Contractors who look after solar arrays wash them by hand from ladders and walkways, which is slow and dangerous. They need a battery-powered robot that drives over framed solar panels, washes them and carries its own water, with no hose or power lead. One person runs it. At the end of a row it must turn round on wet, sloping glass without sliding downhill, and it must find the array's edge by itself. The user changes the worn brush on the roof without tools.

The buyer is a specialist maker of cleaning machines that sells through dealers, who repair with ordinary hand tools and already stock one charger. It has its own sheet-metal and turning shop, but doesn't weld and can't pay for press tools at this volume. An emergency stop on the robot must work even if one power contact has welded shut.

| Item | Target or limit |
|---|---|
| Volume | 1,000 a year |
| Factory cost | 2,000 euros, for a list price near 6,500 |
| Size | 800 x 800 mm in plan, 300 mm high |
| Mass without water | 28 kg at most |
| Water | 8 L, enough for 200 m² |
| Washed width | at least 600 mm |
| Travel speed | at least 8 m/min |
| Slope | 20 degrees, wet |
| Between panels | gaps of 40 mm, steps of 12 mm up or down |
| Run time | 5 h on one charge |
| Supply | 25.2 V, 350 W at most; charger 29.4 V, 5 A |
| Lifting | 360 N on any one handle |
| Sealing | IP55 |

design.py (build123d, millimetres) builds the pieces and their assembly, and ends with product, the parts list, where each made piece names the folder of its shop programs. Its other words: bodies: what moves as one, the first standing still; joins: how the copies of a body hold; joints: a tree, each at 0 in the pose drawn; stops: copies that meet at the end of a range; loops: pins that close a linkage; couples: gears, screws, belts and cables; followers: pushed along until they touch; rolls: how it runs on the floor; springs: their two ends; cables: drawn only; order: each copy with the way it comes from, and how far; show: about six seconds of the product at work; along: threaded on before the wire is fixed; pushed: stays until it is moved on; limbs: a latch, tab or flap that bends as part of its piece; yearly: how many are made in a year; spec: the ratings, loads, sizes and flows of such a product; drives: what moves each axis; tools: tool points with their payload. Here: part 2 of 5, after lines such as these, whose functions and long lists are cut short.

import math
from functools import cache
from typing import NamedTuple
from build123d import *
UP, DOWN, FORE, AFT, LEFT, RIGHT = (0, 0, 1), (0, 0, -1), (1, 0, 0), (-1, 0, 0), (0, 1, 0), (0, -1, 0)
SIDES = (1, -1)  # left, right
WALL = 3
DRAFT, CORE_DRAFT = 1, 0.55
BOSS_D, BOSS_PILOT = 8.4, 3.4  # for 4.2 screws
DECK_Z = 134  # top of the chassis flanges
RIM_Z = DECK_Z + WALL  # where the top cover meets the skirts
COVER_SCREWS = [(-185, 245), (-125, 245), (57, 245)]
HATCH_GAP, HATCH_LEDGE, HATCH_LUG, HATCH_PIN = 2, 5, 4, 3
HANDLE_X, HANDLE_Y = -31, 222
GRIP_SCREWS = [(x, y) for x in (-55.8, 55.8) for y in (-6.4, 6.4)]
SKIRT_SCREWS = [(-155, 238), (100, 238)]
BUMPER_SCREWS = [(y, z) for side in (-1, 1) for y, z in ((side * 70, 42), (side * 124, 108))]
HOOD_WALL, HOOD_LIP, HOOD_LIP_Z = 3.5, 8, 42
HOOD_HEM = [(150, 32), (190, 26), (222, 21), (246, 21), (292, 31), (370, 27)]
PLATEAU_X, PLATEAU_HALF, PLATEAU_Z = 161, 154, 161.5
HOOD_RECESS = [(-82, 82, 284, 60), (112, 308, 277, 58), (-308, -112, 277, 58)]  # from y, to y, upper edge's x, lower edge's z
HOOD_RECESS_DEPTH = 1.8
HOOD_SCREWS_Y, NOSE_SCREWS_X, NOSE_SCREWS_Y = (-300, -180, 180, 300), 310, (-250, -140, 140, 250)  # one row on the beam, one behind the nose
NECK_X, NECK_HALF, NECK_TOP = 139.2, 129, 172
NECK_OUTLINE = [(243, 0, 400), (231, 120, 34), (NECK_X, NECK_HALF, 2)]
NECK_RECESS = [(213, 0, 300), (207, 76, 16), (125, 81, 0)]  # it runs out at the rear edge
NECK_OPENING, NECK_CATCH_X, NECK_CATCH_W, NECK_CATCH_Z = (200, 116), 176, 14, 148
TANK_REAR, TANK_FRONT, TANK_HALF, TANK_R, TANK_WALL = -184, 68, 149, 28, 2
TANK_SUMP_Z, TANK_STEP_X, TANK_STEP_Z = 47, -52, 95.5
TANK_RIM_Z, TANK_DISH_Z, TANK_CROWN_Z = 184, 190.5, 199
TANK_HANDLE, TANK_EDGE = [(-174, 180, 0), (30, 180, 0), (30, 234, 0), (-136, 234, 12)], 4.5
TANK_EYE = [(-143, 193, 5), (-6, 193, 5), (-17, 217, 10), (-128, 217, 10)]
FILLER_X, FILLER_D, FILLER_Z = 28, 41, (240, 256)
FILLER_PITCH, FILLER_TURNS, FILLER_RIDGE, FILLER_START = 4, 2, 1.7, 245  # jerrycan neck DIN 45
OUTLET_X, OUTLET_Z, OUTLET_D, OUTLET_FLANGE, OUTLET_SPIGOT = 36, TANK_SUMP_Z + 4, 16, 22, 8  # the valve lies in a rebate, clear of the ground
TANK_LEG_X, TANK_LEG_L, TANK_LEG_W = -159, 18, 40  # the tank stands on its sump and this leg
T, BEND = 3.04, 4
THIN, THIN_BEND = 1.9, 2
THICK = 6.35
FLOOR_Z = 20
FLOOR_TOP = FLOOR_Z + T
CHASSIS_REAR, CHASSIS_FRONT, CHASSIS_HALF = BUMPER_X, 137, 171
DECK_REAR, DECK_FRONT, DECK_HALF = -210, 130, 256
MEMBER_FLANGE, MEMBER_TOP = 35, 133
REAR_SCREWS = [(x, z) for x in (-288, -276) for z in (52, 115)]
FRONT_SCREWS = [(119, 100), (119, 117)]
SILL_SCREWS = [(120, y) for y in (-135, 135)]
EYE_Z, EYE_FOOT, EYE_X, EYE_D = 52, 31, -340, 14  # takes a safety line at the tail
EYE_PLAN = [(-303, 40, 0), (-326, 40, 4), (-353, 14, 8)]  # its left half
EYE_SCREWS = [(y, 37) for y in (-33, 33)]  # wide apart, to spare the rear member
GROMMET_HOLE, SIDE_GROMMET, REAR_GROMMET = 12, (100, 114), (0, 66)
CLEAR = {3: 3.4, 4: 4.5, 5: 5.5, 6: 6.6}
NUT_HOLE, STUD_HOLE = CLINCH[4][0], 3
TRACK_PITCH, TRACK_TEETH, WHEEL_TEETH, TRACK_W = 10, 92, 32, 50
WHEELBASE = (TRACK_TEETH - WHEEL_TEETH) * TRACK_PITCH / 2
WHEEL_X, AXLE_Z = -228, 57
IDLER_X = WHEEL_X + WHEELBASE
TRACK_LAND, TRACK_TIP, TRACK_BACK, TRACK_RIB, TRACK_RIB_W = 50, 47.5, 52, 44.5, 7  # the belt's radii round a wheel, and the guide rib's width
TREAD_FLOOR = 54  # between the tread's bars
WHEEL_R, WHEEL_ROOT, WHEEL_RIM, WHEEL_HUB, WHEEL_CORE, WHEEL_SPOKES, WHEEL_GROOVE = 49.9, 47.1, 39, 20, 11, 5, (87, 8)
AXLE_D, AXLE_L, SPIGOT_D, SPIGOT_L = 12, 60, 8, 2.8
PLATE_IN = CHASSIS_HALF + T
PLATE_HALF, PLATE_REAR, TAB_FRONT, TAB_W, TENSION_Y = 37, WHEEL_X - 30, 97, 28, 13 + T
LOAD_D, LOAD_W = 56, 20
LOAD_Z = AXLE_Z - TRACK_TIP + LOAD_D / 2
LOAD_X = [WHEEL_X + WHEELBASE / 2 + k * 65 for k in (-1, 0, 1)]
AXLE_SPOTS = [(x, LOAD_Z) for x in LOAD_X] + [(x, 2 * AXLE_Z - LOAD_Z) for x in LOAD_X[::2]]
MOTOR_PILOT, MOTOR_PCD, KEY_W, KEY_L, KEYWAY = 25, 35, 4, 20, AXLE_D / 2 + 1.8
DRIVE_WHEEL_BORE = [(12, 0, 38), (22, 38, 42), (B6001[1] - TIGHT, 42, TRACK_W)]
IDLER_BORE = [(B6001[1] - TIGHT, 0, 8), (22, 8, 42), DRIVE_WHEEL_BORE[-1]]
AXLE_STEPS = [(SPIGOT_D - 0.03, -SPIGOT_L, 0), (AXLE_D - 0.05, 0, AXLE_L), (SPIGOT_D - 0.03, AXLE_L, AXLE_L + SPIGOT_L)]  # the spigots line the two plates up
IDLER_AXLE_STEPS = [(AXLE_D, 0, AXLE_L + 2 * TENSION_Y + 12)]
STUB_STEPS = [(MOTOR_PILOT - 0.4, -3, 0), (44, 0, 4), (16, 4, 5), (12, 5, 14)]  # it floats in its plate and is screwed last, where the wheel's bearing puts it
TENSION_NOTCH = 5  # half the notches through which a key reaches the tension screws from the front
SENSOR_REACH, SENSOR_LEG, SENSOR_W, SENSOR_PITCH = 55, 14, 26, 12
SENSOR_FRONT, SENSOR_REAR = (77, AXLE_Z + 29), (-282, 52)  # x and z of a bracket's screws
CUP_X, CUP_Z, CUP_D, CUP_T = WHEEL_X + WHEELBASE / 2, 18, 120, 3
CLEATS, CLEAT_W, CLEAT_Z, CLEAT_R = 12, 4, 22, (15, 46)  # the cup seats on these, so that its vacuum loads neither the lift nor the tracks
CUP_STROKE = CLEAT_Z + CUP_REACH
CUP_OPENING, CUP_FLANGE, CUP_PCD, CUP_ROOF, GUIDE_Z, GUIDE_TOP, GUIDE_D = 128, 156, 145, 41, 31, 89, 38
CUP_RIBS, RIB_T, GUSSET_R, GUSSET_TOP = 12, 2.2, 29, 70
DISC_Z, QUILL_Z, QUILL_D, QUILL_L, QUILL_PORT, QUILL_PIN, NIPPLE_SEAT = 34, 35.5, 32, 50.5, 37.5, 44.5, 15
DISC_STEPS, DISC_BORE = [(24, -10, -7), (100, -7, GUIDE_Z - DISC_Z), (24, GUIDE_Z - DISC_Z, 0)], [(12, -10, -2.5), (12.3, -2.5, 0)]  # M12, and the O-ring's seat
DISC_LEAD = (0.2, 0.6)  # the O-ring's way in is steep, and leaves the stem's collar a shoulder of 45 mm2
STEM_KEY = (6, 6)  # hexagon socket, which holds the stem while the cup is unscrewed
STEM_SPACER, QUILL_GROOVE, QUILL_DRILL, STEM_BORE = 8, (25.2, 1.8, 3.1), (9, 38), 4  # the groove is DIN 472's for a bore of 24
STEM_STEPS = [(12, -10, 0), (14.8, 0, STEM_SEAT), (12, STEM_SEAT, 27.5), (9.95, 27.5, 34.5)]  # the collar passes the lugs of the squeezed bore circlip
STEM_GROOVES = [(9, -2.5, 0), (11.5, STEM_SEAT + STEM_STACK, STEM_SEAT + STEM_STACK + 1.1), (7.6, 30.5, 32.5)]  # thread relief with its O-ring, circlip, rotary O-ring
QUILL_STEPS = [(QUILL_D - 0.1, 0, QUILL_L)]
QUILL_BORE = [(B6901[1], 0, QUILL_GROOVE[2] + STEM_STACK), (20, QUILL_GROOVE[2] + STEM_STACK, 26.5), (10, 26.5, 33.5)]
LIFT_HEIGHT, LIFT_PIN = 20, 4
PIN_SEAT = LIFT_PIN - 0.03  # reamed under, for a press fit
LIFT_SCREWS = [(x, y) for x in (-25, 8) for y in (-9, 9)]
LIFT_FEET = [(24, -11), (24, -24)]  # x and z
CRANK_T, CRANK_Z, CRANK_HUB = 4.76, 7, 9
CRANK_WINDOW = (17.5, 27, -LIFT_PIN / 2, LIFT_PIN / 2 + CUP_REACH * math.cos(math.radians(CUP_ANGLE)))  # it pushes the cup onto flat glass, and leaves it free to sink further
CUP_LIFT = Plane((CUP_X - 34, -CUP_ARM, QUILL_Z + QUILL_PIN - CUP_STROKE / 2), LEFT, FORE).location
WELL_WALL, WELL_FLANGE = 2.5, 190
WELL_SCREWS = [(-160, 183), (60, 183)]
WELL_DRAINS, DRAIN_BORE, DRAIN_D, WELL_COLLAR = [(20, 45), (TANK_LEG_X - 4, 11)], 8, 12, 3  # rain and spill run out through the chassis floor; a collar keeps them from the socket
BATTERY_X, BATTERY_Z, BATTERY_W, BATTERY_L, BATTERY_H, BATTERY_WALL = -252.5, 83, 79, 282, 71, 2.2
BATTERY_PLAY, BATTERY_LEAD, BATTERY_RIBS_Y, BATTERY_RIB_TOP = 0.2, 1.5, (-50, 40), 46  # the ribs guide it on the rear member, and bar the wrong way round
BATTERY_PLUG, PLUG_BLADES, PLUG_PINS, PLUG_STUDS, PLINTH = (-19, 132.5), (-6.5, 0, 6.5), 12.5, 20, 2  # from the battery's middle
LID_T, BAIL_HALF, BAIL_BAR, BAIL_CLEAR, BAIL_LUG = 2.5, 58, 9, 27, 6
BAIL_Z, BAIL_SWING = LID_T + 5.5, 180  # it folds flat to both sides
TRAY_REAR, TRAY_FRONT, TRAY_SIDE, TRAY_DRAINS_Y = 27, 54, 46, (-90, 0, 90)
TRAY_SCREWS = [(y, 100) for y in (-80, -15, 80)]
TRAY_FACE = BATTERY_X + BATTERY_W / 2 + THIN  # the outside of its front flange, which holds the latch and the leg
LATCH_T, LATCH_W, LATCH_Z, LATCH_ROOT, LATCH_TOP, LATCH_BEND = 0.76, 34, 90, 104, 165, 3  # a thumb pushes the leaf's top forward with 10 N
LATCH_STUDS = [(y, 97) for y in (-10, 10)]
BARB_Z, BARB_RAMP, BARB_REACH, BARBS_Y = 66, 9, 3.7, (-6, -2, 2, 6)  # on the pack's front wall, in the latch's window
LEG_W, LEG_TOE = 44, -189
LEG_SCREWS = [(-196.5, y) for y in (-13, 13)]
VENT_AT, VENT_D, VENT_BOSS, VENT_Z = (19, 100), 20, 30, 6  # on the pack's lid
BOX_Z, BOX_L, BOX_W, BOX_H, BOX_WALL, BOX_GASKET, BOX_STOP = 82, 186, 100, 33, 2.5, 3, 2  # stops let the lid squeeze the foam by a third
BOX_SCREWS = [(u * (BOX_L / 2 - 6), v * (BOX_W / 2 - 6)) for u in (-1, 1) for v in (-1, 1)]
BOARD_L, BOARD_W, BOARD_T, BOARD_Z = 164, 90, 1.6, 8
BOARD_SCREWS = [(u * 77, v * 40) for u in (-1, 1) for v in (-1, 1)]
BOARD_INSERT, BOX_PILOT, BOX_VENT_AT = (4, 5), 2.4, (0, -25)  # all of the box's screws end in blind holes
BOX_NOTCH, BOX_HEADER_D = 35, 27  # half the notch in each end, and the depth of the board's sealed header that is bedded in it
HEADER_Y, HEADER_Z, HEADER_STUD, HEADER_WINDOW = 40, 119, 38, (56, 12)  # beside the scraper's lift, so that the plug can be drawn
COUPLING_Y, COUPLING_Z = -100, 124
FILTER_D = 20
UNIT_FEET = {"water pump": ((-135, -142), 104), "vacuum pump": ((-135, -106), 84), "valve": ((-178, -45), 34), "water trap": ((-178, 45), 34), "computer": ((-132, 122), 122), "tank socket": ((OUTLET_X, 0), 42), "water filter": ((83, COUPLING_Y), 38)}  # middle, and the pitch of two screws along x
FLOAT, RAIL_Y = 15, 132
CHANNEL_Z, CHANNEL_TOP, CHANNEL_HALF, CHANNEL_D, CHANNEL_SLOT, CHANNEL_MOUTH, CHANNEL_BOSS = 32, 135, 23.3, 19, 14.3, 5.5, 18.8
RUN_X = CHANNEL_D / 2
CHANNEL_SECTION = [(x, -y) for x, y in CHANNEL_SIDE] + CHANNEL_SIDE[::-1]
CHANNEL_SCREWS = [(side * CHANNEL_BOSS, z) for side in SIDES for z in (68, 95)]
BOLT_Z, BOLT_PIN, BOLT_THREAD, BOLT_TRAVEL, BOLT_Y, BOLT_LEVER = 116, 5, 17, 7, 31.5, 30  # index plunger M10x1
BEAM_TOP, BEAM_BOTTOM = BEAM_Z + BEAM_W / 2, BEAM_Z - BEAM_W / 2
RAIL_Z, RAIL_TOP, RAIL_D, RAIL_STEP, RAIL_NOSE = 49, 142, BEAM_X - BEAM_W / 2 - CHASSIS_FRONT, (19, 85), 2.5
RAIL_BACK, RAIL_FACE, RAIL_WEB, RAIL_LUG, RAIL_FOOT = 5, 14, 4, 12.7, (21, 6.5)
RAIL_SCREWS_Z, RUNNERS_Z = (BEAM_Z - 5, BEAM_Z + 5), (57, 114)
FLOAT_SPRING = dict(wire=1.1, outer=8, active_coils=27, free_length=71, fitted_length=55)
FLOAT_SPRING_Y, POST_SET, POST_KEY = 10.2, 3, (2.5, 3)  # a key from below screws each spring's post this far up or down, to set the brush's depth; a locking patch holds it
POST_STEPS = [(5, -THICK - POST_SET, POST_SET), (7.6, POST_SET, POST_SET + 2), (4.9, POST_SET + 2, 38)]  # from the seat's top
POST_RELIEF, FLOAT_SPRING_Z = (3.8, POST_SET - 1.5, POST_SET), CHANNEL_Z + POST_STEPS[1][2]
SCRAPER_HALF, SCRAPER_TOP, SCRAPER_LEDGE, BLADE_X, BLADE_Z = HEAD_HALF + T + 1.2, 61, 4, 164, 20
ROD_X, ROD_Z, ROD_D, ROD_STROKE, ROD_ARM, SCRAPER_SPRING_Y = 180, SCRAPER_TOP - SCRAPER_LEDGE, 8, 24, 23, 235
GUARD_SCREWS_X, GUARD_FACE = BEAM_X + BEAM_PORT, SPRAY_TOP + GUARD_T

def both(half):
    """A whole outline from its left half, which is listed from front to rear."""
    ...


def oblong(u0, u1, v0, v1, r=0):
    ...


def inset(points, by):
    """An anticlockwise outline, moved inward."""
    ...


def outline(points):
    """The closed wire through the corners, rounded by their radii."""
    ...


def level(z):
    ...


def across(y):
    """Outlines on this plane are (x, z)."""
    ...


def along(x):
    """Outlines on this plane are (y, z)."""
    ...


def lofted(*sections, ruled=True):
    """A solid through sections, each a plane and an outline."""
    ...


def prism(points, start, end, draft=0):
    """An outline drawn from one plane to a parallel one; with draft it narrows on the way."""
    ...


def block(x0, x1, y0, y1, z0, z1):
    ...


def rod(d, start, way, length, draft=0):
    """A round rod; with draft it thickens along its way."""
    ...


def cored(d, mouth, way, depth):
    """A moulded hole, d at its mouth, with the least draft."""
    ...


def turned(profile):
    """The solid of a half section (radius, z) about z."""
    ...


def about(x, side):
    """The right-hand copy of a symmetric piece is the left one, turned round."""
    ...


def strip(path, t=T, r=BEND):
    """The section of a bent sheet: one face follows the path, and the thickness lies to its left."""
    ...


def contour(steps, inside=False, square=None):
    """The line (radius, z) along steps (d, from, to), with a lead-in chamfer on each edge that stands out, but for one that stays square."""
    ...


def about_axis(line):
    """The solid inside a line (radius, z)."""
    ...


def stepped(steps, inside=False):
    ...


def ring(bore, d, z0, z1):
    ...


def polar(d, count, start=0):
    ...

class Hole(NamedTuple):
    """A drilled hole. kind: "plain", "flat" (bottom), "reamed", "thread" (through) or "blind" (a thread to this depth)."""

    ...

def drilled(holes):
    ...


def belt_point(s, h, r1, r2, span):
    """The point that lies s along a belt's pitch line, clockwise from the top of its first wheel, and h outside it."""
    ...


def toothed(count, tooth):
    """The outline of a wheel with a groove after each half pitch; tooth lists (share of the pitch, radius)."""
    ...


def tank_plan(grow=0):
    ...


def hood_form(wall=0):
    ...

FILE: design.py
def plateau(wall=0):
    side_view = prism(inset([(PLATEAU_X - 1, 112), (250, 112), (250, 150), (206, PLATEAU_Z), (PLATEAU_X, PLATEAU_Z)], wall), across(-170), across(170))
    return side_view & prism(inset(oblong(140, 270, -PLATEAU_HALF - 3, PLATEAU_HALF + 3), wall), level(100), level(170), 3)


@cache
def hood_skin():
    with BuildPart() as panels:
        for y0, y1, upper, lower in HOOD_RECESS:
            sweep = (abs(y0) - abs(y1)) * 0.07
            plan = prism([(upper - sweep / 2, y0 - 6, 14), (400, y0 - 6, 0), (400, y1 + 6, 0), (upper + sweep / 2, y1 + 6, 14)], level(40), level(170), -DRAFT)
            add(plan & prism([(y0 + 8, lower, 12), (y1 - 8, lower, 12), (y1 + 6, 175, 0), (y0 - 6, 175, 0)], along(250), along(390)))
        add(hood_form(HOOD_RECESS_DEPTH), mode=Mode.SUBTRACT)
    with BuildPart() as skin:
        add(hood_form())
        add(panels.part, mode=Mode.SUBTRACT)
        add(prism(oblong(PLATEAU_X - 1.9, 200, -PLATEAU_HALF - 3, PLATEAU_HALF + 3), level(5), level(113), DRAFT * 0.5) & block(150, 210, -170, 170, 6, 112.5))
        add(plateau())
    return skin.part


HOOD_FEET = [(ROD_X, y, BEAM_TOP) for y in HOOD_SCREWS_Y] + [(NOSE_SCREWS_X, y, GUARD_FACE) for y in NOSE_SCREWS_Y]


def make_hood():
    bosses = [rod(BOSS_D + 1, foot, UP, 165 - foot[2], CORE_DRAFT) - cored(4.6, foot, UP, 165 - foot[2]) for foot in HOOD_FEET]
    webs = [prism(oblong(*sorted((x + way * 3.5, x + way * 35)), y - 0.7, y + 0.7), level(z + 2), level(165), -CORE_DRAFT) for x, y, z in HOOD_FEET for way in [1 if x == NOSE_SCREWS_X else -1]]  # from each boss to the nearest wall
    rib = oblong(NECK_CATCH_X - NECK_CATCH_W / 2, NECK_CATCH_X + NECK_CATCH_W / 2, NECK_OPENING[1] - 1, NECK_OPENING[1] + 2.2)
    ribs = [about(NECK_CATCH_X, side) * prism(rib, level(NECK_CATCH_Z), level(160), -DRAFT) for side in SIDES]
    with BuildPart() as hood:
        add(hood_skin())
        add((hood_form(HOOD_WALL) + plateau(HOOD_WALL)).cut(*bosses, *webs, *ribs), mode=Mode.SUBTRACT)
        add(prism(HOOD_HEM[::-1] + [(150, 0), (370, 0)], across(-400), across(400)), mode=Mode.SUBTRACT)
        add(prism(oblong(140, 178, -SCRAPER_HALF - 7, SCRAPER_HALF + 7), level(0), level(SCRAPER_TOP + 2), DRAFT), mode=Mode.SUBTRACT)  # the scraper's notch
        add(prism(oblong(140, 178, -PLATEAU_HALF - 8, PLATEAU_HALF + 8), level(0), level(146), DRAFT), mode=Mode.SUBTRACT)  # the way of rails and harness
        add(prism(oblong(140, NECK_OPENING[0], 4 - NECK_OPENING[1], NECK_OPENING[1] - 4, 6), level(140), level(170), DRAFT / 2), mode=Mode.SUBTRACT)
        add(prism(oblong(NECK_CATCH_X - NECK_CATCH_W / 2 - 0.5, NECK_CATCH_X + NECK_CATCH_W / 2 + 0.5, -NECK_OPENING[1], NECK_OPENING[1]), level(140), level(170), DRAFT / 2), mode=Mode.SUBTRACT)  # notches for the neck cover's catches
        add([rod(5, foot, UP, 8) for foot in HOOD_FEET], mode=Mode.SUBTRACT)  # for M4 inserts
    return hood.part


@cache
def neck_form(wall=0):
    def line(by):
        return [(max(x, NECK_X + wall + by / 40) if x > 200 else NECK_X + wall + by / 40, y, r) for x, y, r in inset(both(NECK_OUTLINE), wall + by)]

    dome = lofted((level(140), line(-0.4)), (level(PLATEAU_Z + 2.5 - 0.7 * wall), line(0)), (level(NECK_TOP - 3.5 - 0.75 * wall), line(9)), (level(NECK_TOP - wall), line(24 - wall)))
    dish = lofted((level(NECK_TOP - 3.5 - wall), inset(both(NECK_RECESS), 3 - wall / 2)), (level(NECK_TOP + 0.5 - wall), inset(both(NECK_RECESS), -3 - wall / 2)))
    return dome - dish


def neck_catch(side):
    """A springy arm that hooks under a rib of the hood; its ramp lets go when the cover is pulled."""
    y, under = NECK_OPENING[1] - 0.3, NECK_CATCH_Z
    hook = [(y - 1.2, under - 5), (y - 0.3, under - 5), (y + 0.95, under - 1.4), (y + 0.95, under - 0.8), (y, under + 0.15), (y, PLATEAU_Z), (y + 0.95, PLATEAU_Z), (y + 1.05, 167.5), (y - 1.5, 167.5)]
    return prism([(side * u, v) for u, v in hook], along(NECK_CATCH_X - NECK_CATCH_W / 2), along(NECK_CATCH_X + NECK_CATCH_W / 2))


def make_neck_cover():
    with BuildPart() as neck:
        add(neck_form())
        add(neck_form(2.5), mode=Mode.SUBTRACT)
        split(bisect_by=level(PLATEAU_Z), keep=Keep.TOP)
        add([neck_catch(side) for side in SIDES])
    return neck.part


# Tank
def tank_handle(wall):
    end_view = inset([(-36, 175, 0), (36, 175, 0), (16, 208, 30), (12, 240, 0), (-12, 240, 0), (-16, 208, 30)], wall)
    eye = inset(TANK_EYE, -wall)
    with BuildPart() as handle:
        add(prism(inset(TANK_HANDLE, wall), across(-50), across(50)))
        add(prism(eye, across(-45), across(45)), mode=Mode.SUBTRACT)
        add(prism(end_view, along(-190), along(70)), mode=Mode.INTERSECT)
        across_top = [f for f in handle.faces() if abs(f.normal_at().Y) < 0.01 and f.center().Z > 184 and f.center().X < FILLER_X]
        fillet([e for f in across_top for e in f.edges() if abs(e.center().Y) > 5], TANK_EDGE - wall)
    return handle.part


def leg_plan(grow):
    half, fall = TANK_LEG_L / 2, TANK_LEG_W / 2 * math.tan(math.radians(DRAFT))
    return inset(both([(TANK_LEG_X + half, 0, 200), (TANK_LEG_X + half - fall, TANK_LEG_W / 2, 6), (TANK_LEG_X - half + fall, TANK_LEG_W / 2, 6), (TANK_LEG_X - half, 0, 200)]), -grow)


def tank_leg(wall):
    """It is bevelled at its foot, and flares into the step."""
    rows = [(TANK_SUMP_Z - 1, -3.3), (TANK_SUMP_Z + 2, -0.3), (TANK_STEP_Z - 3, 0.3), (TANK_STEP_Z + 3, 6.3)]
    return lofted(*[(level(z + 0.4 * wall), leg_plan(grow - wall)) for z, grow in rows])


@cache
def tank_form(wall=0):
    fall = 160 * math.tan(math.radians(DRAFT))
    rows = [(TANK_SUMP_Z - 2, 12, 0.4), (TANK_SUMP_Z + 10, 2.5, 0.4), (TANK_RIM_Z - 7, 0, -0.15), (TANK_RIM_Z - 2.5, 1.3, -0.4), (TANK_RIM_Z + 1, 4.6, -0.55), (TANK_CROWN_Z + 1, 27, -0.6)]
    end_view = inset([(-160, TANK_SUMP_Z + fall, 0), (0, TANK_SUMP_Z, 0), (160, TANK_SUMP_Z + fall, 0), (160, TANK_DISH_Z - 4, 0), (0, TANK_CROWN_Z + 1, 600), (-160, TANK_DISH_Z - 4, 0)], wall)
    step = inset([(-220, 20, 0), (TANK_STEP_X, 20, 0), (TANK_STEP_X, TANK_STEP_Z, 10), (-220, TANK_STEP_Z, 0)], -wall)
    rebate = inset([(OUTLET_X - 23, 20, 0), (100, 20, 0), (100, OUTLET_Z, 0), (OUTLET_X - 17, OUTLET_Z, 2)], -wall)
    dish = inset([(-142, TANK_DISH_Z, 40), (26, TANK_DISH_Z, 40), (90, 215, 0), (-206, 215, 0)], -wall)
    r = FILLER_D / 2
    neck = inset([(-wall, 176, 0), (r + 23.5, 176, 0), (r + 23.5, 183, 0), (r + 9.5, 198, 22), (r + 7.5, FILLER_Z[0] - 8, 6), (r, FILLER_Z[0] - 2, 0), (r, FILLER_Z[1] + 20, 0), (-wall, FILLER_Z[1] + 20, 0)], wall)
    with BuildPart() as form:
        add(lofted(*[(level(z + lift * wall), tank_plan(-by - wall)) for z, by, lift in rows]))
        for cut in (step, rebate, dish):
            add(lofted(*[(across(y), inset(cut, -fall * bool(y))) for y in (-160, 0, 160)]), mode=Mode.SUBTRACT)
        add(tank_leg(wall))
        add(prism(end_view, along(-200), along(80)), mode=Mode.INTERSECT)
        add(tank_handle(wall))
        add((Pos(FILLER_X, 0) * turned(neck)) & prism(inset([(-40, 170, 0), (TANK_FRONT - 2, 170, 0), (TANK_FRONT - 16, 240, 0), (TANK_FRONT - 16, 290, 0), (-40, 290, 0)], wall), across(-60), across(60)))
    return form.part


def ridge(root, tip, z, turns):
    """A coarse right-hand thread that begins on +x at this height, from the radius of its root to that of its tip."""
    section = Face(Plane.XZ * outline([(root, z - 1.2), (tip, z - 0.45), (tip, z + 0.45), (root, z + 1.2)]))
    return Solid.sweep(section, Wire([Edge.make_helix(FILLER_PITCH, FILLER_PITCH * turns, root, (0, 0, z))]), is_frenet=True)


def filler_thread():
    return Pos(FILLER_X, 0) * ridge(FILLER_D / 2 - 0.3, FILLER_D / 2 + FILLER_RIDGE, FILLER_START, FILLER_TURNS)


TANK_OUTLET = Hole(OUTLET_D, (OUTLET_X, 0, OUTLET_Z), UP, 5)


def make_tank():
    with BuildPart() as tank:
        add(tank_form())
        add(tank_form(TANK_WALL), mode=Mode.SUBTRACT)
        split(bisect_by=level(FILLER_Z[1]), keep=Keep.BOTTOM)
        add(filler_thread())
        add(TANK_OUTLET.solid(), mode=Mode.SUBTRACT)
    return tank.part


# Chassis
def unit_screws(unit):
    (x, y), pitch = UNIT_FEET[unit]
    return [(x + side * pitch / 2, y) for side in SIDES]


def cup_screws():
    return [(CUP_X + x, y) for x, y in polar(CUP_PCD, 4)]


def make_chassis():
    hat = [(-DECK_HALF, DECK_Z - T), (-CHASSIS_HALF, DECK_Z - T), (-CHASSIS_HALF, FLOOR_Z), (CHASSIS_HALF, FLOOR_Z), (CHASSIS_HALF, DECK_Z - T), (DECK_HALF, DECK_Z - T)]
    floor = [(CUP_OPENING, CUP_X, 0), *[(NUT_HOLE, *at) for at in cup_screws()], *[(NUT_HOLE, *at) for unit in UNIT_FEET for at in unit_screws(unit)], *[(CLEAR[4], *at) for at in SILL_SCREWS]]
    floor += [(NUT_HOLE, *at) for at in LEG_SCREWS] + [(DRAIN_D + 2, *at) for at in WELL_DRAINS] + [(FILTER_D + 2, *UNIT_FEET["water filter"][0])]
    floor += [(32, SENSOR_REAR[0], side * (CHASSIS_HALF - 2 * T - SENSOR_REACH)) for side in SIDES] + [(10, x, side * 70) for x in (-185, 60) for side in SIDES] + [(10, *UNIT_FEET["water trap"][0])]  # sensor windows and drains
    wall = [(44, WHEEL_X, AXLE_Z), (GROMMET_HOLE, *SIDE_GROMMET), *[(CLEAR[6], *at) for at in AXLE_SPOTS], *[(NUT_HOLE, *at) for at in REAR_SCREWS], *[(CLEAR[4], *at) for at in FRONT_SCREWS]]
    deck = [(CLEAR[4], HANDLE_X + x, HANDLE_Y + y) for x, y in GRIP_SCREWS] + [(CLEAR[4], *at) for at in COVER_SCREWS] + [(NUT_HOLE, *at) for at in SKIRT_SCREWS + WELL_SCREWS]
    with BuildPart() as chassis:
        add(prism(strip(hat), along(CHASSIS_REAR), along(CHASSIS_FRONT)))
        add([block(x0, x1, -300, 300, DECK_Z - T - BEND - 1, 140) for x0, x1 in ((-320, DECK_REAR), (DECK_FRONT, 150))], mode=Mode.SUBTRACT)
        add([rod(d, (x, y, FLOOR_Z), UP, T) for d, x, y in floor], mode=Mode.SUBTRACT)
        add([rod(d, (x, side * CHASSIS_HALF, z), (0, -side, 0), T) for d, x, z in wall for side in SIDES], mode=Mode.SUBTRACT)
        add([rod(d, (x, side * y, DECK_Z), DOWN, T) for d, x, y in deck for side in SIDES], mode=Mode.SUBTRACT)
        add(prism(oblong(IDLER_X - 14, TAB_FRONT + 9, AXLE_Z - TAB_W / 2 - 2, AXLE_Z + TAB_W / 2 + 2, 3), across(-200), across(200)), mode=Mode.SUBTRACT)  # for the tensioners
    return chassis.part


def make_rear_member():
    y, x = CHASSIS_HALF - T, CHASSIS_REAR
    with BuildPart() as member:
        add(prism(strip([(x + MEMBER_FLANGE, y), (x, y), (x, -y), (x + MEMBER_FLANGE, -y)]), level(FLOOR_TOP + BEND + 0.5), level(DECK_Z - 8)))
        web = [(CLEAR[4], *at) for at in BUMPER_SCREWS] + [(NUT_HOLE, *at) for at in TRAY_SCREWS + EYE_SCREWS] + [(GROMMET_HOLE, *REAR_GROMMET)]
        add([rod(d, (x, v, z), FORE, T) for d, v, z in web], mode=Mode.SUBTRACT)
        add([rod(CLEAR[4], (u, -y, z), LEFT, 2 * y) for u, z in REAR_SCREWS], mode=Mode.SUBTRACT)
    return member.part


def make_line_eye():
    """Its foot stands on the rear member, and its tongue passes through the bumper."""
    with BuildPart() as eye:
        add(prism(strip([(CHASSIS_REAR, EYE_FOOT), (CHASSIS_REAR, EYE_Z), (EYE_PLAN[-1][0] - 5, EYE_Z)]), across(-50), across(50)))
        add(prism(both(EYE_PLAN), level(0), level(100)), mode=Mode.INTERSECT)
        add([rod(CLEAR[4], (CHASSIS_REAR, y, z), AFT, T) for y, z in EYE_SCREWS], mode=Mode.SUBTRACT)
        add(rod(EYE_D, (EYE_X, 0, EYE_Z), DOWN, T), mode=Mode.SUBTRACT)
    return eye.part


def make_front_member():
    y, x, sill = CHASSIS_HALF - T, CHASSIS_FRONT, FLOOR_TOP + T + BEND + 1
    web = [(CLEAR[4], side * RAIL_Y + v, z) for v, z in CHANNEL_SCREWS for side in SIDES] + [(CLEAR[3], u, BOX_Z + v) for u, v in BOX_SCREWS]
    web += [(STUD_HOLE, HEADER_Y + side * HEADER_STUD, HEADER_Z) for side in SIDES] + [(10.2, COUPLING_Y, COUPLING_Z)]
    with BuildPart() as member:
        add(prism(strip([(x - 27, -y), (x, -y), (x, y), (x - 27, y)]), level(sill), level(MEMBER_TOP)))
        add(prism(strip([(x - 27, FLOOR_TOP), (x, FLOOR_TOP), (x, sill + 1)]), across(-y + 9), across(y - 9)))
        add([block(x - 40, x - T - BEND, *sorted((side * (y - T - 0.5), side * y)), sill - 1, 92) for side in SIDES] + [block(x - T - BEND, x, *sorted((side * (y - T - BEND - 0.5), side * y)), sill - 1, 92) for side in SIDES], mode=Mode.SUBTRACT)
        add([rod(d, (x, v, z), AFT, T) for d, v, z in web], mode=Mode.SUBTRACT)
        add(prism(header_window(HEADER_Y, HEADER_Z), along(x - T), along(x)), mode=Mode.SUBTRACT)
        add([prism(oblong(*sorted((side * (PLATE_IN - TENSION_Y - TENSION_NOTCH), side * 180)), AXLE_Z - TENSION_NOTCH, AXLE_Z + TENSION_NOTCH, 3), along(x - T), along(x)) for side in SIDES], mode=Mode.SUBTRACT)
        add([rod(NUT_HOLE, (u, -y, z), LEFT, 2 * y) for u, z in FRONT_SCREWS] + [rod(NUT_HOLE, (u, v, FLOOR_TOP), UP, T) for u, v in SILL_SCREWS], mode=Mode.SUBTRACT)
    return member.part


def header_window(u, v):
    return oblong(u - HEADER_WINDOW[0] / 2, u + HEADER_WINDOW[0] / 2, v - HEADER_WINDOW[1] / 2, v + HEADER_WINDOW[1] / 2, 3)


def make_sensor_bracket():
    """Its leg lies on y = 0, with the screws at z = 0."""
    with BuildPart() as bracket:
        add(prism(strip([(0, 8), (0, -SENSOR_LEG), (SENSOR_REACH + 14, -SENSOR_LEG)], THIN, THIN_BEND), along(-SENSOR_W / 2), along(SENSOR_W / 2)))
        add([rod(CLEAR[4], (side * SENSOR_PITCH / 2, 0, 0), LEFT, THIN) for side in SIDES], mode=Mode.SUBTRACT)
        add(rod(18.4, (0, SENSOR_REACH, -SENSOR_LEG), UP, THIN), mode=Mode.SUBTRACT)
    return bracket.part


# Tracks
def make_track_plate():
    """Symmetric about the axle line, so that one plate serves both sides of both tracks."""
    neck = TAB_FRONT - T - BEND - 1
    with BuildPart() as plate:
        add(prism(oblong(PLATE_REAR, neck, -PLATE_HALF, PLATE_HALF, 4), level(0), level(T)))
        add(prism(strip([(neck - 1, 0), (TAB_FRONT, 0), (TAB_FRONT, TENSION_Y + 8)]), across(-TAB_W / 2), across(TAB_W / 2)))
        with BuildSketch():
            with Locations((WHEEL_X, 0)):
                Circle(MOTOR_PILOT / 2 + 0.1)
                with PolarLocations(MOTOR_PCD / 2, 4, 45):
                    Circle(CLEAR[4] / 2)
            with Locations(*[(x, side * (AXLE_Z - LOAD_Z)) for x in LOAD_X for side in SIDES]):
                Circle(SPIGOT_D / 2)
            with Locations(*[(SENSOR_FRONT[0] + u * SENSOR_PITCH / 2, side * (SENSOR_FRONT[1] - AXLE_Z)) for u in SIDES for side in SIDES]):
                Circle(NUT_HOLE / 2)
            with Locations((IDLER_X - 1, 0)):
                SlotCenterToCenter(10, AXLE_D + 0.3)
            with Locations(*[(x + 32.5, 0) for x in [LOAD_X[0] - 65] + LOAD_X]):
                RectangleRounded(32, 44, 10)
        extrude(amount=T, mode=Mode.SUBTRACT)
        add(rod(CLEAR[5], (TAB_FRONT, 0, TENSION_Y), AFT, T), mode=Mode.SUBTRACT)
    return plate.part


def wheel_section():
    """The extruded T10 pulley bar: its outline and the voids between its spokes."""
    voids = [polar(WHEEL_CORE, 32)]
    for k in range(WHEEL_SPOKES):
        arcs = []
        for r, way in ((WHEEL_RIM, 1), (WHEEL_HUB, -1)):
            half = math.pi / WHEEL_SPOKES - math.asin(2.5 / r)
            arcs += [(r * math.cos(a), r * math.sin(a)) for n in range(-4, 5) for a in [(k + 0.5) * 2 * math.pi / WHEEL_SPOKES + way * half * n / 4]]
        voids.append(arcs)
    return toothed(WHEEL_TEETH, [(-0.34, WHEEL_R), (-0.22, WHEEL_ROOT), (0.22, WHEEL_ROOT), (0.34, WHEEL_R)]), voids


def wheel_blank():
    rim, voids = wheel_section()
    with BuildPart() as wheel:
        with BuildSketch():
            Polygon(*rim, align=None)
            for void in voids:
                Polygon(*void, align=None, mode=Mode.SUBTRACT)
        extrude(amount=TRACK_W)
        add(ring(WHEEL_GROOVE[0], 110, (TRACK_W - WHEEL_GROOVE[1]) / 2, (TRACK_W + WHEEL_GROOVE[1]) / 2), mode=Mode.SUBTRACT)
    return wheel.part


def make_drive_wheel():
    with BuildPart() as wheel:
        add(wheel_blank())
        add(stepped(DRIVE_WHEEL_BORE, True), mode=Mode.SUBTRACT)
        add(block(0, KEYWAY, -KEY_W / 2, KEY_W / 2, 0, TRACK_W), mode=Mode.SUBTRACT)  # DIN 6885 keyway
    return wheel.part


def make_idler():
    with BuildPart() as wheel:
        add(wheel_blank())
        add(stepped(IDLER_BORE, True), mode=Mode.SUBTRACT)
    return wheel.part


def track_loop(every, shape):
    """An outline round both wheels; shape lists (distance along the belt, radius) at every so many teeth."""
    r = WHEEL_TEETH * TRACK_PITCH / (2 * math.pi)
    return [belt_point((k + 0.5) * TRACK_PITCH + u, h - r, r, r, WHEELBASE) for k in range(0, TRACK_TEETH, every) for u, h in shape][::-1]


def make_track_belt():
    with BuildPart() as belt:
        with BuildSketch(level(-TRACK_W / 2)):
            with Locations((WHEELBASE / 2, 0)):
                SlotCenterToCenter(WHEELBASE, 2 * TRACK_BACK)
            Polygon(*track_loop(1, [(-2.65, TRACK_LAND), (-1.75, TRACK_TIP), (1.75, TRACK_TIP), (2.65, TRACK_LAND)]), align=None, mode=Mode.SUBTRACT)
        extrude(amount=TRACK_W)
        with BuildSketch(level(-TRACK_RIB_W / 2)):
            with Locations((WHEELBASE / 2, 0)):
                SlotCenterToCenter(WHEELBASE, 2 * TRACK_LAND + 2)
                SlotCenterToCenter(WHEELBASE, 2 * TRACK_RIB, mode=Mode.SUBTRACT)
        extrude(amount=TRACK_RIB_W)
    return belt.part


def make_track():
    """The tread, which is vulcanised onto the back of the belt."""
    with BuildPart() as track:
        with BuildSketch(level(-TRACK_W / 2)):
            Polygon(*track_loop(2, [(-2.5, AXLE_Z), (-1.5, TREAD_FLOOR), (1.5, TREAD_FLOOR), (2.5, AXLE_Z), (10, AXLE_Z)]), align=None)
            with Locations((WHEELBASE / 2, 0)):
                SlotCenterToCenter(WHEELBASE, 2 * TRACK_BACK, mode=Mode.SUBTRACT)
        extrude(amount=TRACK_W)
    return track.part


LOAD_WEB = TRACK_RIB_W / 2 + 1


def make_load_wheel():
    """One of a pair that runs on both sides of the guide rib."""
    r, rim, hub = LOAD_D / 2, LOAD_WEB + LOAD_W, AXLE_L / 2 - 0.2
    with BuildPart() as wheel:
        add(turned([(6.1, 0), (8.9, 0), (9, LOAD_WEB), (r, LOAD_WEB), (r - 0.2, rim), (r - 2.8, rim), (r - 3.2, LOAD_WEB + 3, 1), (9.3, LOAD_WEB + 3, 1), (9, hub), (6.32, hub), (6.08, LOAD_WEB)]))
    return wheel.part


AXLE_HOLES = [Hole(6, (0, 0, -SPIGOT_L), UP, 17, "blind"), Hole(6, (0, 0, AXLE_L + SPIGOT_L), DOWN, 17, "blind")]


def make_axle():
    with BuildPart() as axle:
        add(stepped(AXLE_STEPS))
        add(drilled(AXLE_HOLES), mode=Mode.SUBTRACT)
    return axle.part


IDLER_AXLE_HOLES = [Hole(5, (AXLE_D / 2, 0, z), AFT, AXLE_D, "thread") for z in (6, IDLER_AXLE_STEPS[0][2] - 6)]


def make_idler_axle():
    with BuildPart() as axle:
        add(stepped(IDLER_AXLE_STEPS))
        add(drilled(IDLER_AXLE_HOLES), mode=Mode.SUBTRACT)
    return axle.part


STUB_HOLES = [Hole(4, (x, y, 4), DOWN, 4, "thread") for x, y in polar(MOTOR_PCD, 4, 45)]

def make_stub_axle():
    with BuildPart() as stub:
        add(stepped(STUB_STEPS))
        add(drilled(STUB_HOLES), mode=Mode.SUBTRACT)
    return stub.part


# Suction unit, about its own axis
def cup_lift_feet():
    return [(CUP_LIFT * Pos(x, -LIFT_HEIGHT, z)).position - Vector(CUP_X, 0, 0) for x, z in LIFT_FEET]


@cache
def cup_base_skin():
    r = CUP_OPENING / 2
    with BuildPart() as skin:
        add(turned([(0, FLOOR_TOP), (CUP_FLANGE / 2, FLOOR_TOP), (CUP_FLANGE / 2, FLOOR_TOP + 3), (r + 3, FLOOR_TOP + 3, 1), (r + 2.5, CUP_ROOF, 3), (GUIDE_D / 2 + 0.5, CUP_ROOF, 1), (GUIDE_D / 2 - 0.3, GUIDE_TOP), (0, GUIDE_TOP)]))
        add([Rot(0, 0, 45 + 90 * k) * lofted(*[(level(z), oblong(QUILL_D / 2 + 1, out, -t / 2, t / 2)) for z, out, t in ((CUP_ROOF - 1, GUSSET_R, RIB_T + 0.4), (GUSSET_TOP, GUIDE_D / 2 + 0.5, RIB_T - 0.4))]) for k in range(4)])
        add([rod(BOSS_D, foot, DOWN, foot.Z - CUP_ROOF + 1, DRAFT) for foot in cup_lift_feet()])
        add([cored(BOSS_PILOT, foot, DOWN, 12.5) for foot in cup_lift_feet()], mode=Mode.SUBTRACT)
        add(prism(oblong(-25, 25, -2.2, 2.2), level(QUILL_Z + QUILL_PIN - CUP_STROKE - LIFT_PIN / 2), level(GUIDE_TOP + 1), -DRAFT / 2), mode=Mode.SUBTRACT)  # the pin's slots, whose floors catch the cup over a gap
        add(prism(oblong(-5.5, 5.5, 10, 25), level(CUP_ROOF), level(GUIDE_TOP + 1), -DRAFT / 2), mode=Mode.SUBTRACT)  # the air port's slot
    return skin.part


def cup_base(bore):
    r, low = CUP_OPENING / 2, GUIDE_Z + 0.5
    room = turned([(0, FLOOR_TOP), (r, FLOOR_TOP), (r - 0.4, CUP_ROOF - 3, 1), (GUIDE_D / 2, CUP_ROOF - 3, 1), (GUIDE_D / 2 - 0.2, GUIDE_Z), (0, GUIDE_Z)])
    ribs = [Rot(0, 0, (k + 0.5) * 360 / CUP_RIBS) * prism(oblong(QUILL_D / 2 + 1, r + 1, -RIB_T / 2, RIB_T / 2), level(CUP_ROOF - 2), level(low), DRAFT) for k in range(CUP_RIBS)]
    with BuildPart() as base:
        add(cup_base_skin())
        add(room.cut(*ribs, *[rod(BOSS_D - 1, (foot.X, foot.Y, low), UP, 8, DRAFT) for foot in cup_lift_feet()]), mode=Mode.SUBTRACT)
        add(bore, mode=Mode.SUBTRACT)
        add([rod(CLEAR[4], (x - CUP_X, y, FLOOR_TOP), UP, 3) for x, y in cup_screws()], mode=Mode.SUBTRACT)
    return base.part


GUIDE_BORE = [(QUILL_D, GUIDE_Z, GUIDE_TOP)]


def make_cup_base():
    return cup_base(stepped(GUIDE_BORE, True))


QUILL_SEAT = Hole(10, (0, QUILL_D / 2, QUILL_PORT), RIGHT, QUILL_D / 2 - NIPPLE_SEAT, "flat")  # the face on which the nipple's ring seals
QUILL_HOLES = [Hole(5, (0, NIPPLE_SEAT, QUILL_PORT), RIGHT, 9, "blind"), Hole(PIN_SEAT, (-QUILL_D / 2, 0, QUILL_PIN), FORE, QUILL_D, "reamed")]


def make_quill():
    (seal, _, floor), (air, deep) = QUILL_BORE[-1], QUILL_DRILL
    with BuildPart() as quill:
        add(stepped(QUILL_STEPS))
        add(turned([(0, 0), *contour(QUILL_BORE, True)[:-2], (seal / 2, floor), (air / 2, floor), (air / 2, deep), (0, deep + 0.3 * air)]), mode=Mode.SUBTRACT)
        add(ring(20, *QUILL_GROOVE), mode=Mode.SUBTRACT)
        add(drilled([QUILL_SEAT, *QUILL_HOLES]), mode=Mode.SUBTRACT)
    return quill.part


STEM_LINE = contour(STEM_STEPS, square=0)
DISC_BORE_LINE = contour(DISC_BORE, True)[:-2] + [(DISC_BORE[1][0] / 2, -DISC_LEAD[1]), (DISC_BORE[1][0] / 2 + DISC_LEAD[0], 0)]


def key_socket(low, key, deep):
    """A hexagon that is broached into a drilled hole, from the end at this height."""
    return turned([(0, low), (key / 2, low), (key / 2, low + deep + 1), (0, low + deep + 1 + 0.3 * key)]) + hexagon(key + 0.06, low, low + deep)


def make_stem():
    low = STEM_STEPS[0][1]
    with BuildPart() as stem:
        add(about_axis(STEM_LINE))
        add([ring(d, 12.5, z0, z1) for d, z0, z1 in STEM_GROOVES], mode=Mode.SUBTRACT)
        add(rod(STEM_BORE, (0, 0, low), UP, 50), mode=Mode.SUBTRACT)
        add(key_socket(low, *STEM_KEY), mode=Mode.SUBTRACT)
    return stem.part


def make_cup_disc():
    with BuildPart() as disc:
        add(stepped(DISC_STEPS))
        add(about_axis(DISC_BORE_LINE), mode=Mode.SUBTRACT)
    return disc.part


CUP_LIP = [(CUP_D / 2, 0), (CUP_D / 2, 1.2), (DISC_STEPS[1][0] / 2, DISC_Z + DISC_STEPS[1][1] - CUP_Z)]


def make_cup():
    top = CUP_LIP[-1][1]
    cleat = prism(oblong(*CLEAT_R, -CLEAT_W / 2 - 0.3, CLEAT_W / 2 + 0.3, 2), level(top - 1), level(CLEAT_Z - CUP_Z), 4)
    with BuildPart() as cup:
        add(turned([(CUP_D / 2 - 1.5, 0), *CUP_LIP, (12.5, top), (12.5, top - CUP_T), (48, top - CUP_T, 4)]))
        with PolarLocations(0, CLEATS):
            add(cleat)
    return cup.part


# Lift drive
def make_lift_bracket():
    with BuildPart() as bracket:
        add(prism(strip([(16, THIN), (-LIFT_HEIGHT, THIN), (-LIFT_HEIGHT, -31)], THIN, THIN_BEND), along(-32), along(29)))
        add([rod(CLEAR[3], (x, y, 0), UP, THIN) for x, y in LIFT_SCREWS] + [rod(11, (0, 0, 0), UP, THIN)], mode=Mode.SUBTRACT)
        add([rod(CLEAR[4], (x, -LIFT_HEIGHT, z), LEFT, THIN) for x, z in LIFT_FEET], mode=Mode.SUBTRACT)
    return bracket.part


CRANK_HOLES = [Hole(6, (0, 0, CRANK_T), DOWN, CRANK_T, "reamed"), Hole(3, (-CRANK_HUB, 0, CRANK_T / 2), FORE, CRANK_HUB - 2, "thread")]  # the set screw bears on the shaft's flat


def crank_blank():
    u0, u1, v0, v1 = CRANK_WINDOW
    with BuildPart() as crank:
        with BuildSketch():
            Circle(CRANK_HUB)
            add(Face(outline([(0, v0 - 4.5, 0), (u1 + 4, v0 - 4.5, 5), (u1 + 4, v1 + 4, 5), (u0 - 4, v1 + 4, 5), (0, 4, 0)])))
            add(Face(outline(oblong(*CRANK_WINDOW, 1.5))), mode=Mode.SUBTRACT)
        extrude(amount=CRANK_T)
    return crank.part


def make_crank():
    with BuildPart() as crank:
        add(crank_blank())
        add(drilled(CRANK_HOLES), mode=Mode.SUBTRACT)
    return crank.part


SCRAPER_CRANK_HOLES = [*CRANK_HOLES, Hole(PIN_SEAT, (ROD_ARM, 0, CRANK_T), DOWN, CRANK_T, "reamed")]


def scraper_crank_blank():
    with BuildPart() as crank:
        with BuildSketch():
            Circle(CRANK_HUB)
            with Locations((ROD_ARM / 2, 0)):
                SlotCenterToCenter(ROD_ARM, 11)
        extrude(amount=CRANK_T)
    return crank.part


def make_scraper_crank():
    with BuildPart() as crank:
        add(scraper_crank_blank())
        add(drilled(SCRAPER_CRANK_HOLES), mode=Mode.SUBTRACT)
    return crank.part


# Tank well, battery and electronics box
@cache
def well_form(wall=0):
    """The room for the tank, or the well's outside."""
    room = lofted((level(TANK_SUMP_Z - wall), tank_plan(wall - 1)), (level(RIM_Z + (0 if wall else 1)), tank_plan(wall + 1)))
    step = inset([(-220, 20, 0), (TANK_STEP_X - 0.5, 20, 0), (TANK_STEP_X - 2, TANK_STEP_Z, 12), (-220, TANK_STEP_Z, 0)], wall)
    pocket = lofted(*[(level(z), leg_plan(grow + wall)) for z, grow in ((TANK_SUMP_Z - wall, 1), (TANK_STEP_Z - 3.5 - 0.4 * wall, 1.8), (TANK_STEP_Z + 1 - 0.4 * wall, 6.3))])
    return room - prism(step, across(-170), across(170)) + pocket


@cache
def well_skin():
    flange = prism(oblong(TANK_REAR - 10, TANK_FRONT + 10, -WELL_FLANGE, WELL_FLANGE, 10), level(DECK_Z), level(RIM_Z))
    return well_form(WELL_WALL).fuse(flange, *[rod(DRAIN_D, (x, y, FLOOR_Z - 1), UP, TANK_SUMP_Z - FLOOR_Z, CORE_DRAFT) for x, y in WELL_DRAINS])


def make_tank_well():
    with BuildPart() as well:
        add(well_skin())
        add(well_form(), mode=Mode.SUBTRACT)
        add(rod(OUTLET_FLANGE + 2 + 2 * WELL_WALL, (OUTLET_X, 0, TANK_SUMP_Z + WELL_COLLAR), DOWN, WELL_COLLAR, DRAFT))
        add(rod(OUTLET_FLANGE + 2, (OUTLET_X, 0, TANK_SUMP_Z - WELL_WALL), UP, WELL_WALL + WELL_COLLAR, DRAFT), mode=Mode.SUBTRACT)  # round the tank's socket
        add([rod(DRAIN_BORE, (x, y, FLOOR_Z - 1), UP, TANK_SUMP_Z - FLOOR_Z + 1, CORE_DRAFT) for x, y in WELL_DRAINS], mode=Mode.SUBTRACT)
        add([rod(CLEAR[4], (x, side * y, DECK_Z), UP, WALL) for x, y in WELL_SCREWS for side in SIDES], mode=Mode.SUBTRACT)
    return well.part


def battery_plan(by=0):
    return inset(oblong(-BATTERY_W / 2, BATTERY_W / 2, -BATTERY_L / 2, BATTERY_L / 2, 4), by)


def battery_socket_plan(grow=0):
    return inset(oblong(BATTERY_PLUG[0] - 15.5, BATTERY_PLUG[0] + 15.5, BATTERY_PLUG[1] - 4, BATTERY_PLUG[1] + 4, 2), -grow)


def make_battery_tray():
    rear, front, half, z = CHASSIS_REAR + T, TRAY_FACE, BATTERY_L / 2 + BATTERY_PLAY + THIN, BATTERY_Z - THIN
    with BuildPart() as tray:
        add(prism(strip([(rear, z + TRAY_REAR), (rear, z), (front, z), (front, z + TRAY_FRONT)], THIN, THIN_BEND), across(-105), across(105)))
        add(prism(strip([(-half, z + TRAY_SIDE), (-half, z), (half, z), (half, z + TRAY_SIDE)], THIN, THIN_BEND), along(rear + 5), along(front - 5)))  # the side guides
        add([rod(CLEAR[4], (rear, y, v), FORE, THIN) for y, v in TRAY_SCREWS], mode=Mode.SUBTRACT)
        add([prism(oblong(y - 3, y + 3, z + 9, z + 40, 2), along(rear), along(rear + THIN)) for y in BATTERY_RIBS_Y], mode=Mode.SUBTRACT)
        add([prism(oblong(BATTERY_X - 32, BATTERY_X - 24, y - 25, y + 25, 3), level(z), level(BATTERY_Z)) for y in TRAY_DRAINS_Y], mode=Mode.SUBTRACT)
        add(Pos(BATTERY_X, 0) * prism(battery_socket_plan(-0.7), level(z), level(BATTERY_Z)), mode=Mode.SUBTRACT)
        add([rod(STUD_HOLE, (BATTERY_X + BATTERY_PLUG[0] + side * PLUG_STUDS, BATTERY_PLUG[1], z), UP, THIN) for side in SIDES], mode=Mode.SUBTRACT)
        add([rod(STUD_HOLE, (front, y, v), AFT, THIN) for y, v in LATCH_STUDS], mode=Mode.SUBTRACT)
    return tray.part


def make_tray_leg():
    """It carries the tray's front edge between the track motors, and clamps the latch's root."""
    x = TRAY_FACE + LATCH_T
    with BuildPart() as leg:
        add(prism(strip([(x, LATCH_ROOT), (x, FLOOR_TOP), (LEG_TOE, FLOOR_TOP)]), across(-LEG_W / 2), across(LEG_W / 2)))
        add([rod(CLEAR[3], (x, y, z), FORE, T) for y, z in LATCH_STUDS] + [rod(GROMMET_HOLE, (x, *REAR_GROMMET), FORE, T)], mode=Mode.SUBTRACT)
        add([rod(CLEAR[4], (u, y, FLOOR_TOP), UP, T) for u, y in LEG_SCREWS], mode=Mode.SUBTRACT)
    return leg.part


def make_battery_latch():
    """A flat leaf, whose window snaps over the barbs of the pack. Its x and y are the robot's y and z."""
    top, half = BATTERY_Z + BARB_Z, BARBS_Y[-1] + 2.5
    with BuildPart() as latch:
        with BuildSketch():
            add(Face(outline(oblong(-LATCH_W / 2, LATCH_W / 2, LATCH_Z, LATCH_TOP, 5))))
            add(Face(outline(oblong(-half, half, top - BARB_RAMP, top + 0.3, 1))), mode=Mode.SUBTRACT)
            with Locations(*LATCH_STUDS):
                Circle(CLEAR[3] / 2, mode=Mode.SUBTRACT)
        extrude(amount=LATCH_T)
    return latch.part


def battery_form(wall=0):
    lead = [] if wall else [(level(0), battery_plan(0.7 + BATTERY_LEAD))]
    return lofted(*lead, (level(wall or BATTERY_LEAD), battery_plan(wall + 0.7)), (level(BATTERY_H), battery_plan(wall)))


def battery_ribs(top):
    """They widen upward from a ramp at the floor."""
    back, wall = CHASSIS_REAR + T + BATTERY_PLAY - BATTERY_X, -BATTERY_W / 2
    rows = [(BATTERY_LEAD + 1, wall + 0.3), (16, back + 0.55), (BATTERY_H, back)]
    return [lofted(*[(level(z), oblong(x, wall + 1.5, y - 0.7 - z / 100, y + 0.7 + z / 100)) for z, x in rows]) & block(-60, 0, -200, 200, 0, top) for y in BATTERY_RIBS_Y]


def battery_barbs(top):
    """Their ramps push the latch aside, and their flat tops catch under its window's edge."""
    wall = BATTERY_W / 2
    rows = [(BARB_Z - BARB_RAMP - 1, wall - 0.5), (BARB_Z - 1, wall + BARB_REACH), (BATTERY_H, wall + BARB_REACH + 0.1)]
    return [lofted(*[(level(z), oblong(wall - 1.5, x, y - half, y + half)) for z, x in rows for half in [0.8 + (z - BARB_Z) / 90]]) & block(0, 60, -20, 20, 0, top) for y in BARBS_Y]


def make_battery_case():
    with BuildPart() as case:
        add(battery_form())
        add(battery_ribs(BATTERY_RIB_TOP) + battery_barbs(BARB_Z))
        add(battery_form(BATTERY_WALL), mode=Mode.SUBTRACT)
        add(prism(battery_socket_plan(), level(0), level(BATTERY_WALL)), mode=Mode.SUBTRACT)
    return case.part


GAUGE_X, GAUGE_Y = 19, -100
GAUGE_PLAN = oblong(GAUGE_X - 16, GAUGE_X + 16, GAUGE_Y - 26, GAUGE_Y + 26, 5)
LID_PIN_HOLES = [Hole(HATCH_PIN, (0, side * (BAIL_HALF + 0.5 + BAIL_LUG), BAIL_Z), (0, -side, 0), BAIL_LUG) for side in SIDES]


@cache
def battery_lid_skin():
    with BuildPart() as skin:
        add(lofted((level(0), battery_plan()), (level(1), battery_plan()), (level(LID_T), oblong(LID_T - 1 - BATTERY_W / 2, BATTERY_W / 2 - 0.05, 0.05 - BATTERY_L / 2, BATTERY_L / 2 - 0.05, 4))))  # its rear edge is bevelled under the hatch's slope
        add(rod(VENT_BOSS, (*VENT_AT, VENT_Z), DOWN, VENT_Z - LID_T, 2 * DRAFT))
        add(prism(GAUGE_PLAN, level(LID_T), level(14), 2 * DRAFT))
        add([prism(oblong(-7, 7, *sorted((side * (BAIL_HALF + 0.5), side * (BAIL_HALF + 0.5 + BAIL_LUG))), 1), level(LID_T), level(BAIL_Z + 5), CORE_DRAFT) for side in SIDES])
        add([prism(oblong(x - 4, x + 4, y - 1, y + 1), level(LID_T), level(BAIL_Z - THICK / 2), DRAFT) for x in (-20, 20) for side in SIDES for y in [side * (BAIL_HALF - BAIL_BAR / 2)]])  # the bail rests on these, with room for a fingertip under its bar
    return skin.part


def battery_lid_blank():
    with BuildPart() as lid:
        add(battery_lid_skin())
        add(prism(battery_plan(BATTERY_WALL + 0.05), level(0), level(-1.5), 2 * DRAFT) - prism(battery_plan(BATTERY_WALL + 1.3), level(0), level(-1.5)))  # a tongue that locates it for welding
        add(prism(inset(GAUGE_PLAN, LID_T), level(0), level(14 - LID_T), 2 * DRAFT), mode=Mode.SUBTRACT)
        add(prism(inset(GAUGE_PLAN, 8), level(10), level(14)), mode=Mode.SUBTRACT)
        add([cored(VENT_BOSS - 2 * LID_T, (*VENT_AT, 0), UP, VENT_Z - LID_T), rod(VENT_D, (*VENT_AT, 0), UP, VENT_Z)], mode=Mode.SUBTRACT)
    return lid.part


def make_battery_lid():
    with BuildPart() as lid:
        add(battery_lid_blank())
        add(drilled(LID_PIN_HOLES), mode=Mode.SUBTRACT)
    return lid.part


BAIL_HOLES = [Hole(HATCH_PIN + 0.3, (0, side * BAIL_HALF, THICK / 2), (0, -side, 0), BAIL_BAR) for side in SIDES]


def bail_blank():
    """Raised, it takes four fingers."""
    inner = BAIL_HALF - BAIL_BAR
    with BuildPart() as bail:
        with BuildSketch():
            add(Face(outline(both([(BAIL_CLEAR + BAIL_BAR, BAIL_HALF, 14), (-4, BAIL_HALF, 1), (-4, inner, 1), (BAIL_CLEAR, inner, 6)]))))
        extrude(amount=THICK)
    return bail.part


def make_bail():
    with BuildPart() as bail:
        add(bail_blank())
        add(drilled(BAIL_HOLES), mode=Mode.SUBTRACT)
    return bail.part


def box_plan(by=0):
    return inset(oblong(-BOX_L / 2, BOX_L / 2, -BOX_W / 2, BOX_W / 2, 5), by)


def box_form(wall=0):
    return lofted((level(wall), box_plan(wall + (BOX_H - wall) * math.tan(math.radians(DRAFT)))), (level(BOX_H), box_plan(wall)))


def box_skin():
    return box_form().cut(*[cored(BOX_PILOT, (x, y, 0), UP, BOX_H / 2) for x, y in BOX_SCREWS])


def make_control_box():
    with BuildPart() as box:
        add(box_skin())
        add(box_form(BOX_WALL).cut(*[rod(8, (x, y, BOX_H), DOWN, BOX_H, DRAFT / 2) for x, y in BOX_SCREWS], *[rod(8, (x, y, BOARD_Z), DOWN, BOARD_Z, DRAFT) for x, y in BOARD_SCREWS]), mode=Mode.SUBTRACT)
        add([rod(4.9, (x, y, BOX_H), UP, BOX_STOP) for x, y in BOX_SCREWS])
        add([cored(BOX_PILOT, (x, y, BOX_H + BOX_STOP), DOWN, BOX_H / 2 + BOX_STOP - BOX_WALL) for x, y in BOX_SCREWS], mode=Mode.SUBTRACT)
        add([rod(BOARD_INSERT[0], (x, y, BOARD_Z), DOWN, BOARD_Z - BOX_WALL) for x, y in BOARD_SCREWS], mode=Mode.SUBTRACT)
        add(prism(header_window(-HEADER_Y, HEADER_Z - BOX_Z), level(0), level(BOX_WALL)), mode=Mode.SUBTRACT)
        add([prism(oblong(*sorted((side * (BOARD_L / 2 + 2), side * BOX_L)), -BOX_NOTCH, BOX_NOTCH), level(BOARD_Z + BOARD_T), level(BOX_H), -CORE_DRAFT) for side in SIDES], mode=Mode.SUBTRACT)
    return box.part


def make_box_gasket():
    with BuildPart() as gasket:
        with BuildSketch():
            add(Face(outline(box_plan())))
            add(Face(outline(oblong(-BOX_L / 2 + 3.5, BOX_L / 2 - 3.5, -BOX_W / 2 + 12, BOX_W / 2 - 12, 1))), mode=Mode.SUBTRACT)
            add(Face(outline(oblong(-BOX_L / 2 + 12, BOX_L / 2 - 12, -BOX_W / 2 + 3.5, BOX_W / 2 - 3.5, 1))), mode=Mode.SUBTRACT)
            with Locations(*BOX_SCREWS):
                Circle(2.5, mode=Mode.SUBTRACT)
        extrude(amount=BOX_GASKET)
    return gasket.part


BOX_VENT_HOLE = Hole(6, (*BOX_VENT_AT, T), DOWN, T, "thread", 0.75)


def box_lid_blank():
    """Stiff enough to press the gasket between its corners; the box's warm air gives its heat to it."""
    with BuildPart() as lid:
        with BuildSketch():
            add(Face(outline(box_plan())))
            with Locations(*BOX_SCREWS):
                Circle(CLEAR[3] / 2, mode=Mode.SUBTRACT)
        extrude(amount=T)
    return lid.part


def make_box_lid():
    with BuildPart() as lid:
        add(box_lid_blank())
        add(BOX_VENT_HOLE.solid(), mode=Mode.SUBTRACT)
    return lid.part


def make_control_board():
    with BuildPart() as board:
        with BuildSketch():
            Rectangle(BOARD_L, BOARD_W)
            with Locations(*BOARD_SCREWS):
                Circle(1.6, mode=Mode.SUBTRACT)
        extrude(amount=BOARD_T)
    return board.part


# Head mount: x = 0 is the front member's face
CHANNEL_HOLES = [Hole(4, (0, y, z), FORE, 10, "blind") for y, z in CHANNEL_SCREWS] + [Hole(4, (RUN_X, side * CHANNEL_BOSS, CHANNEL_Z), UP, 9, "blind") for side in SIDES]
CHANNEL_HOLES += [Hole(10, (RUN_X, side * CHANNEL_HALF, BOLT_Z), (0, -side, 0), 9, "thread", 1) for side in SIDES]


def make_channel():
    with BuildPart() as channel:
        with BuildSketch(level(CHANNEL_Z)):
            Polygon(*CHANNEL_SECTION, align=None)
        extrude(amount=CHANNEL_TOP - CHANNEL_Z)
        add(drilled(CHANNEL_HOLES), mode=Mode.SUBTRACT)
    return channel.part


SEAT_THREAD = Hole(POST_STEPS[0][0], (0, FLOAT_SPRING_Y, THICK), DOWN, THICK, "thread")


def spring_seat_blank():
    with BuildPart() as seat:
        with BuildSketch():
            RectangleRounded(CHANNEL_D - 1, 2 * CHANNEL_HALF + 5, 3)
            with Locations(*[(0, side * CHANNEL_BOSS) for side in SIDES]):
                Circle(CLEAR[4] / 2, mode=Mode.SUBTRACT)
        extrude(amount=THICK)
    return seat.part


def make_spring_seat():
    with BuildPart() as seat:
        add(spring_seat_blank())
        add(SEAT_THREAD.solid(), mode=Mode.SUBTRACT)
    return seat.part


POST_LINE = contour(POST_STEPS, square=POST_STEPS[1][2])


def make_spring_post():
    with BuildPart() as post:
        add(about_axis(POST_LINE))
        add(ring(POST_RELIEF[0], POST_STEPS[1][0], *POST_RELIEF[1:]), mode=Mode.SUBTRACT)
        add(key_socket(POST_STEPS[0][1], *POST_KEY), mode=Mode.SUBTRACT)
    return post.part


RAIL_HOLES = [Hole(5, (RAIL_D, 0, z), AFT, 12, "blind") for z in RAIL_SCREWS_Z] + [Hole(4, (RUN_X, RAIL_WEB, z), RIGHT, 2 * RAIL_WEB, "thread") for z in RUNNERS_Z]
RAIL_GAPS = [(RAIL_Z, FLOAT_SPRING_Z + FLOAT_SPRING["fitted_length"]), (BOLT_Z - FLOAT - BOLT_PIN / 2, BOLT_Z + FLOAT + BOLT_PIN / 2)]  # in its lugs: for the spring, and for the bolt
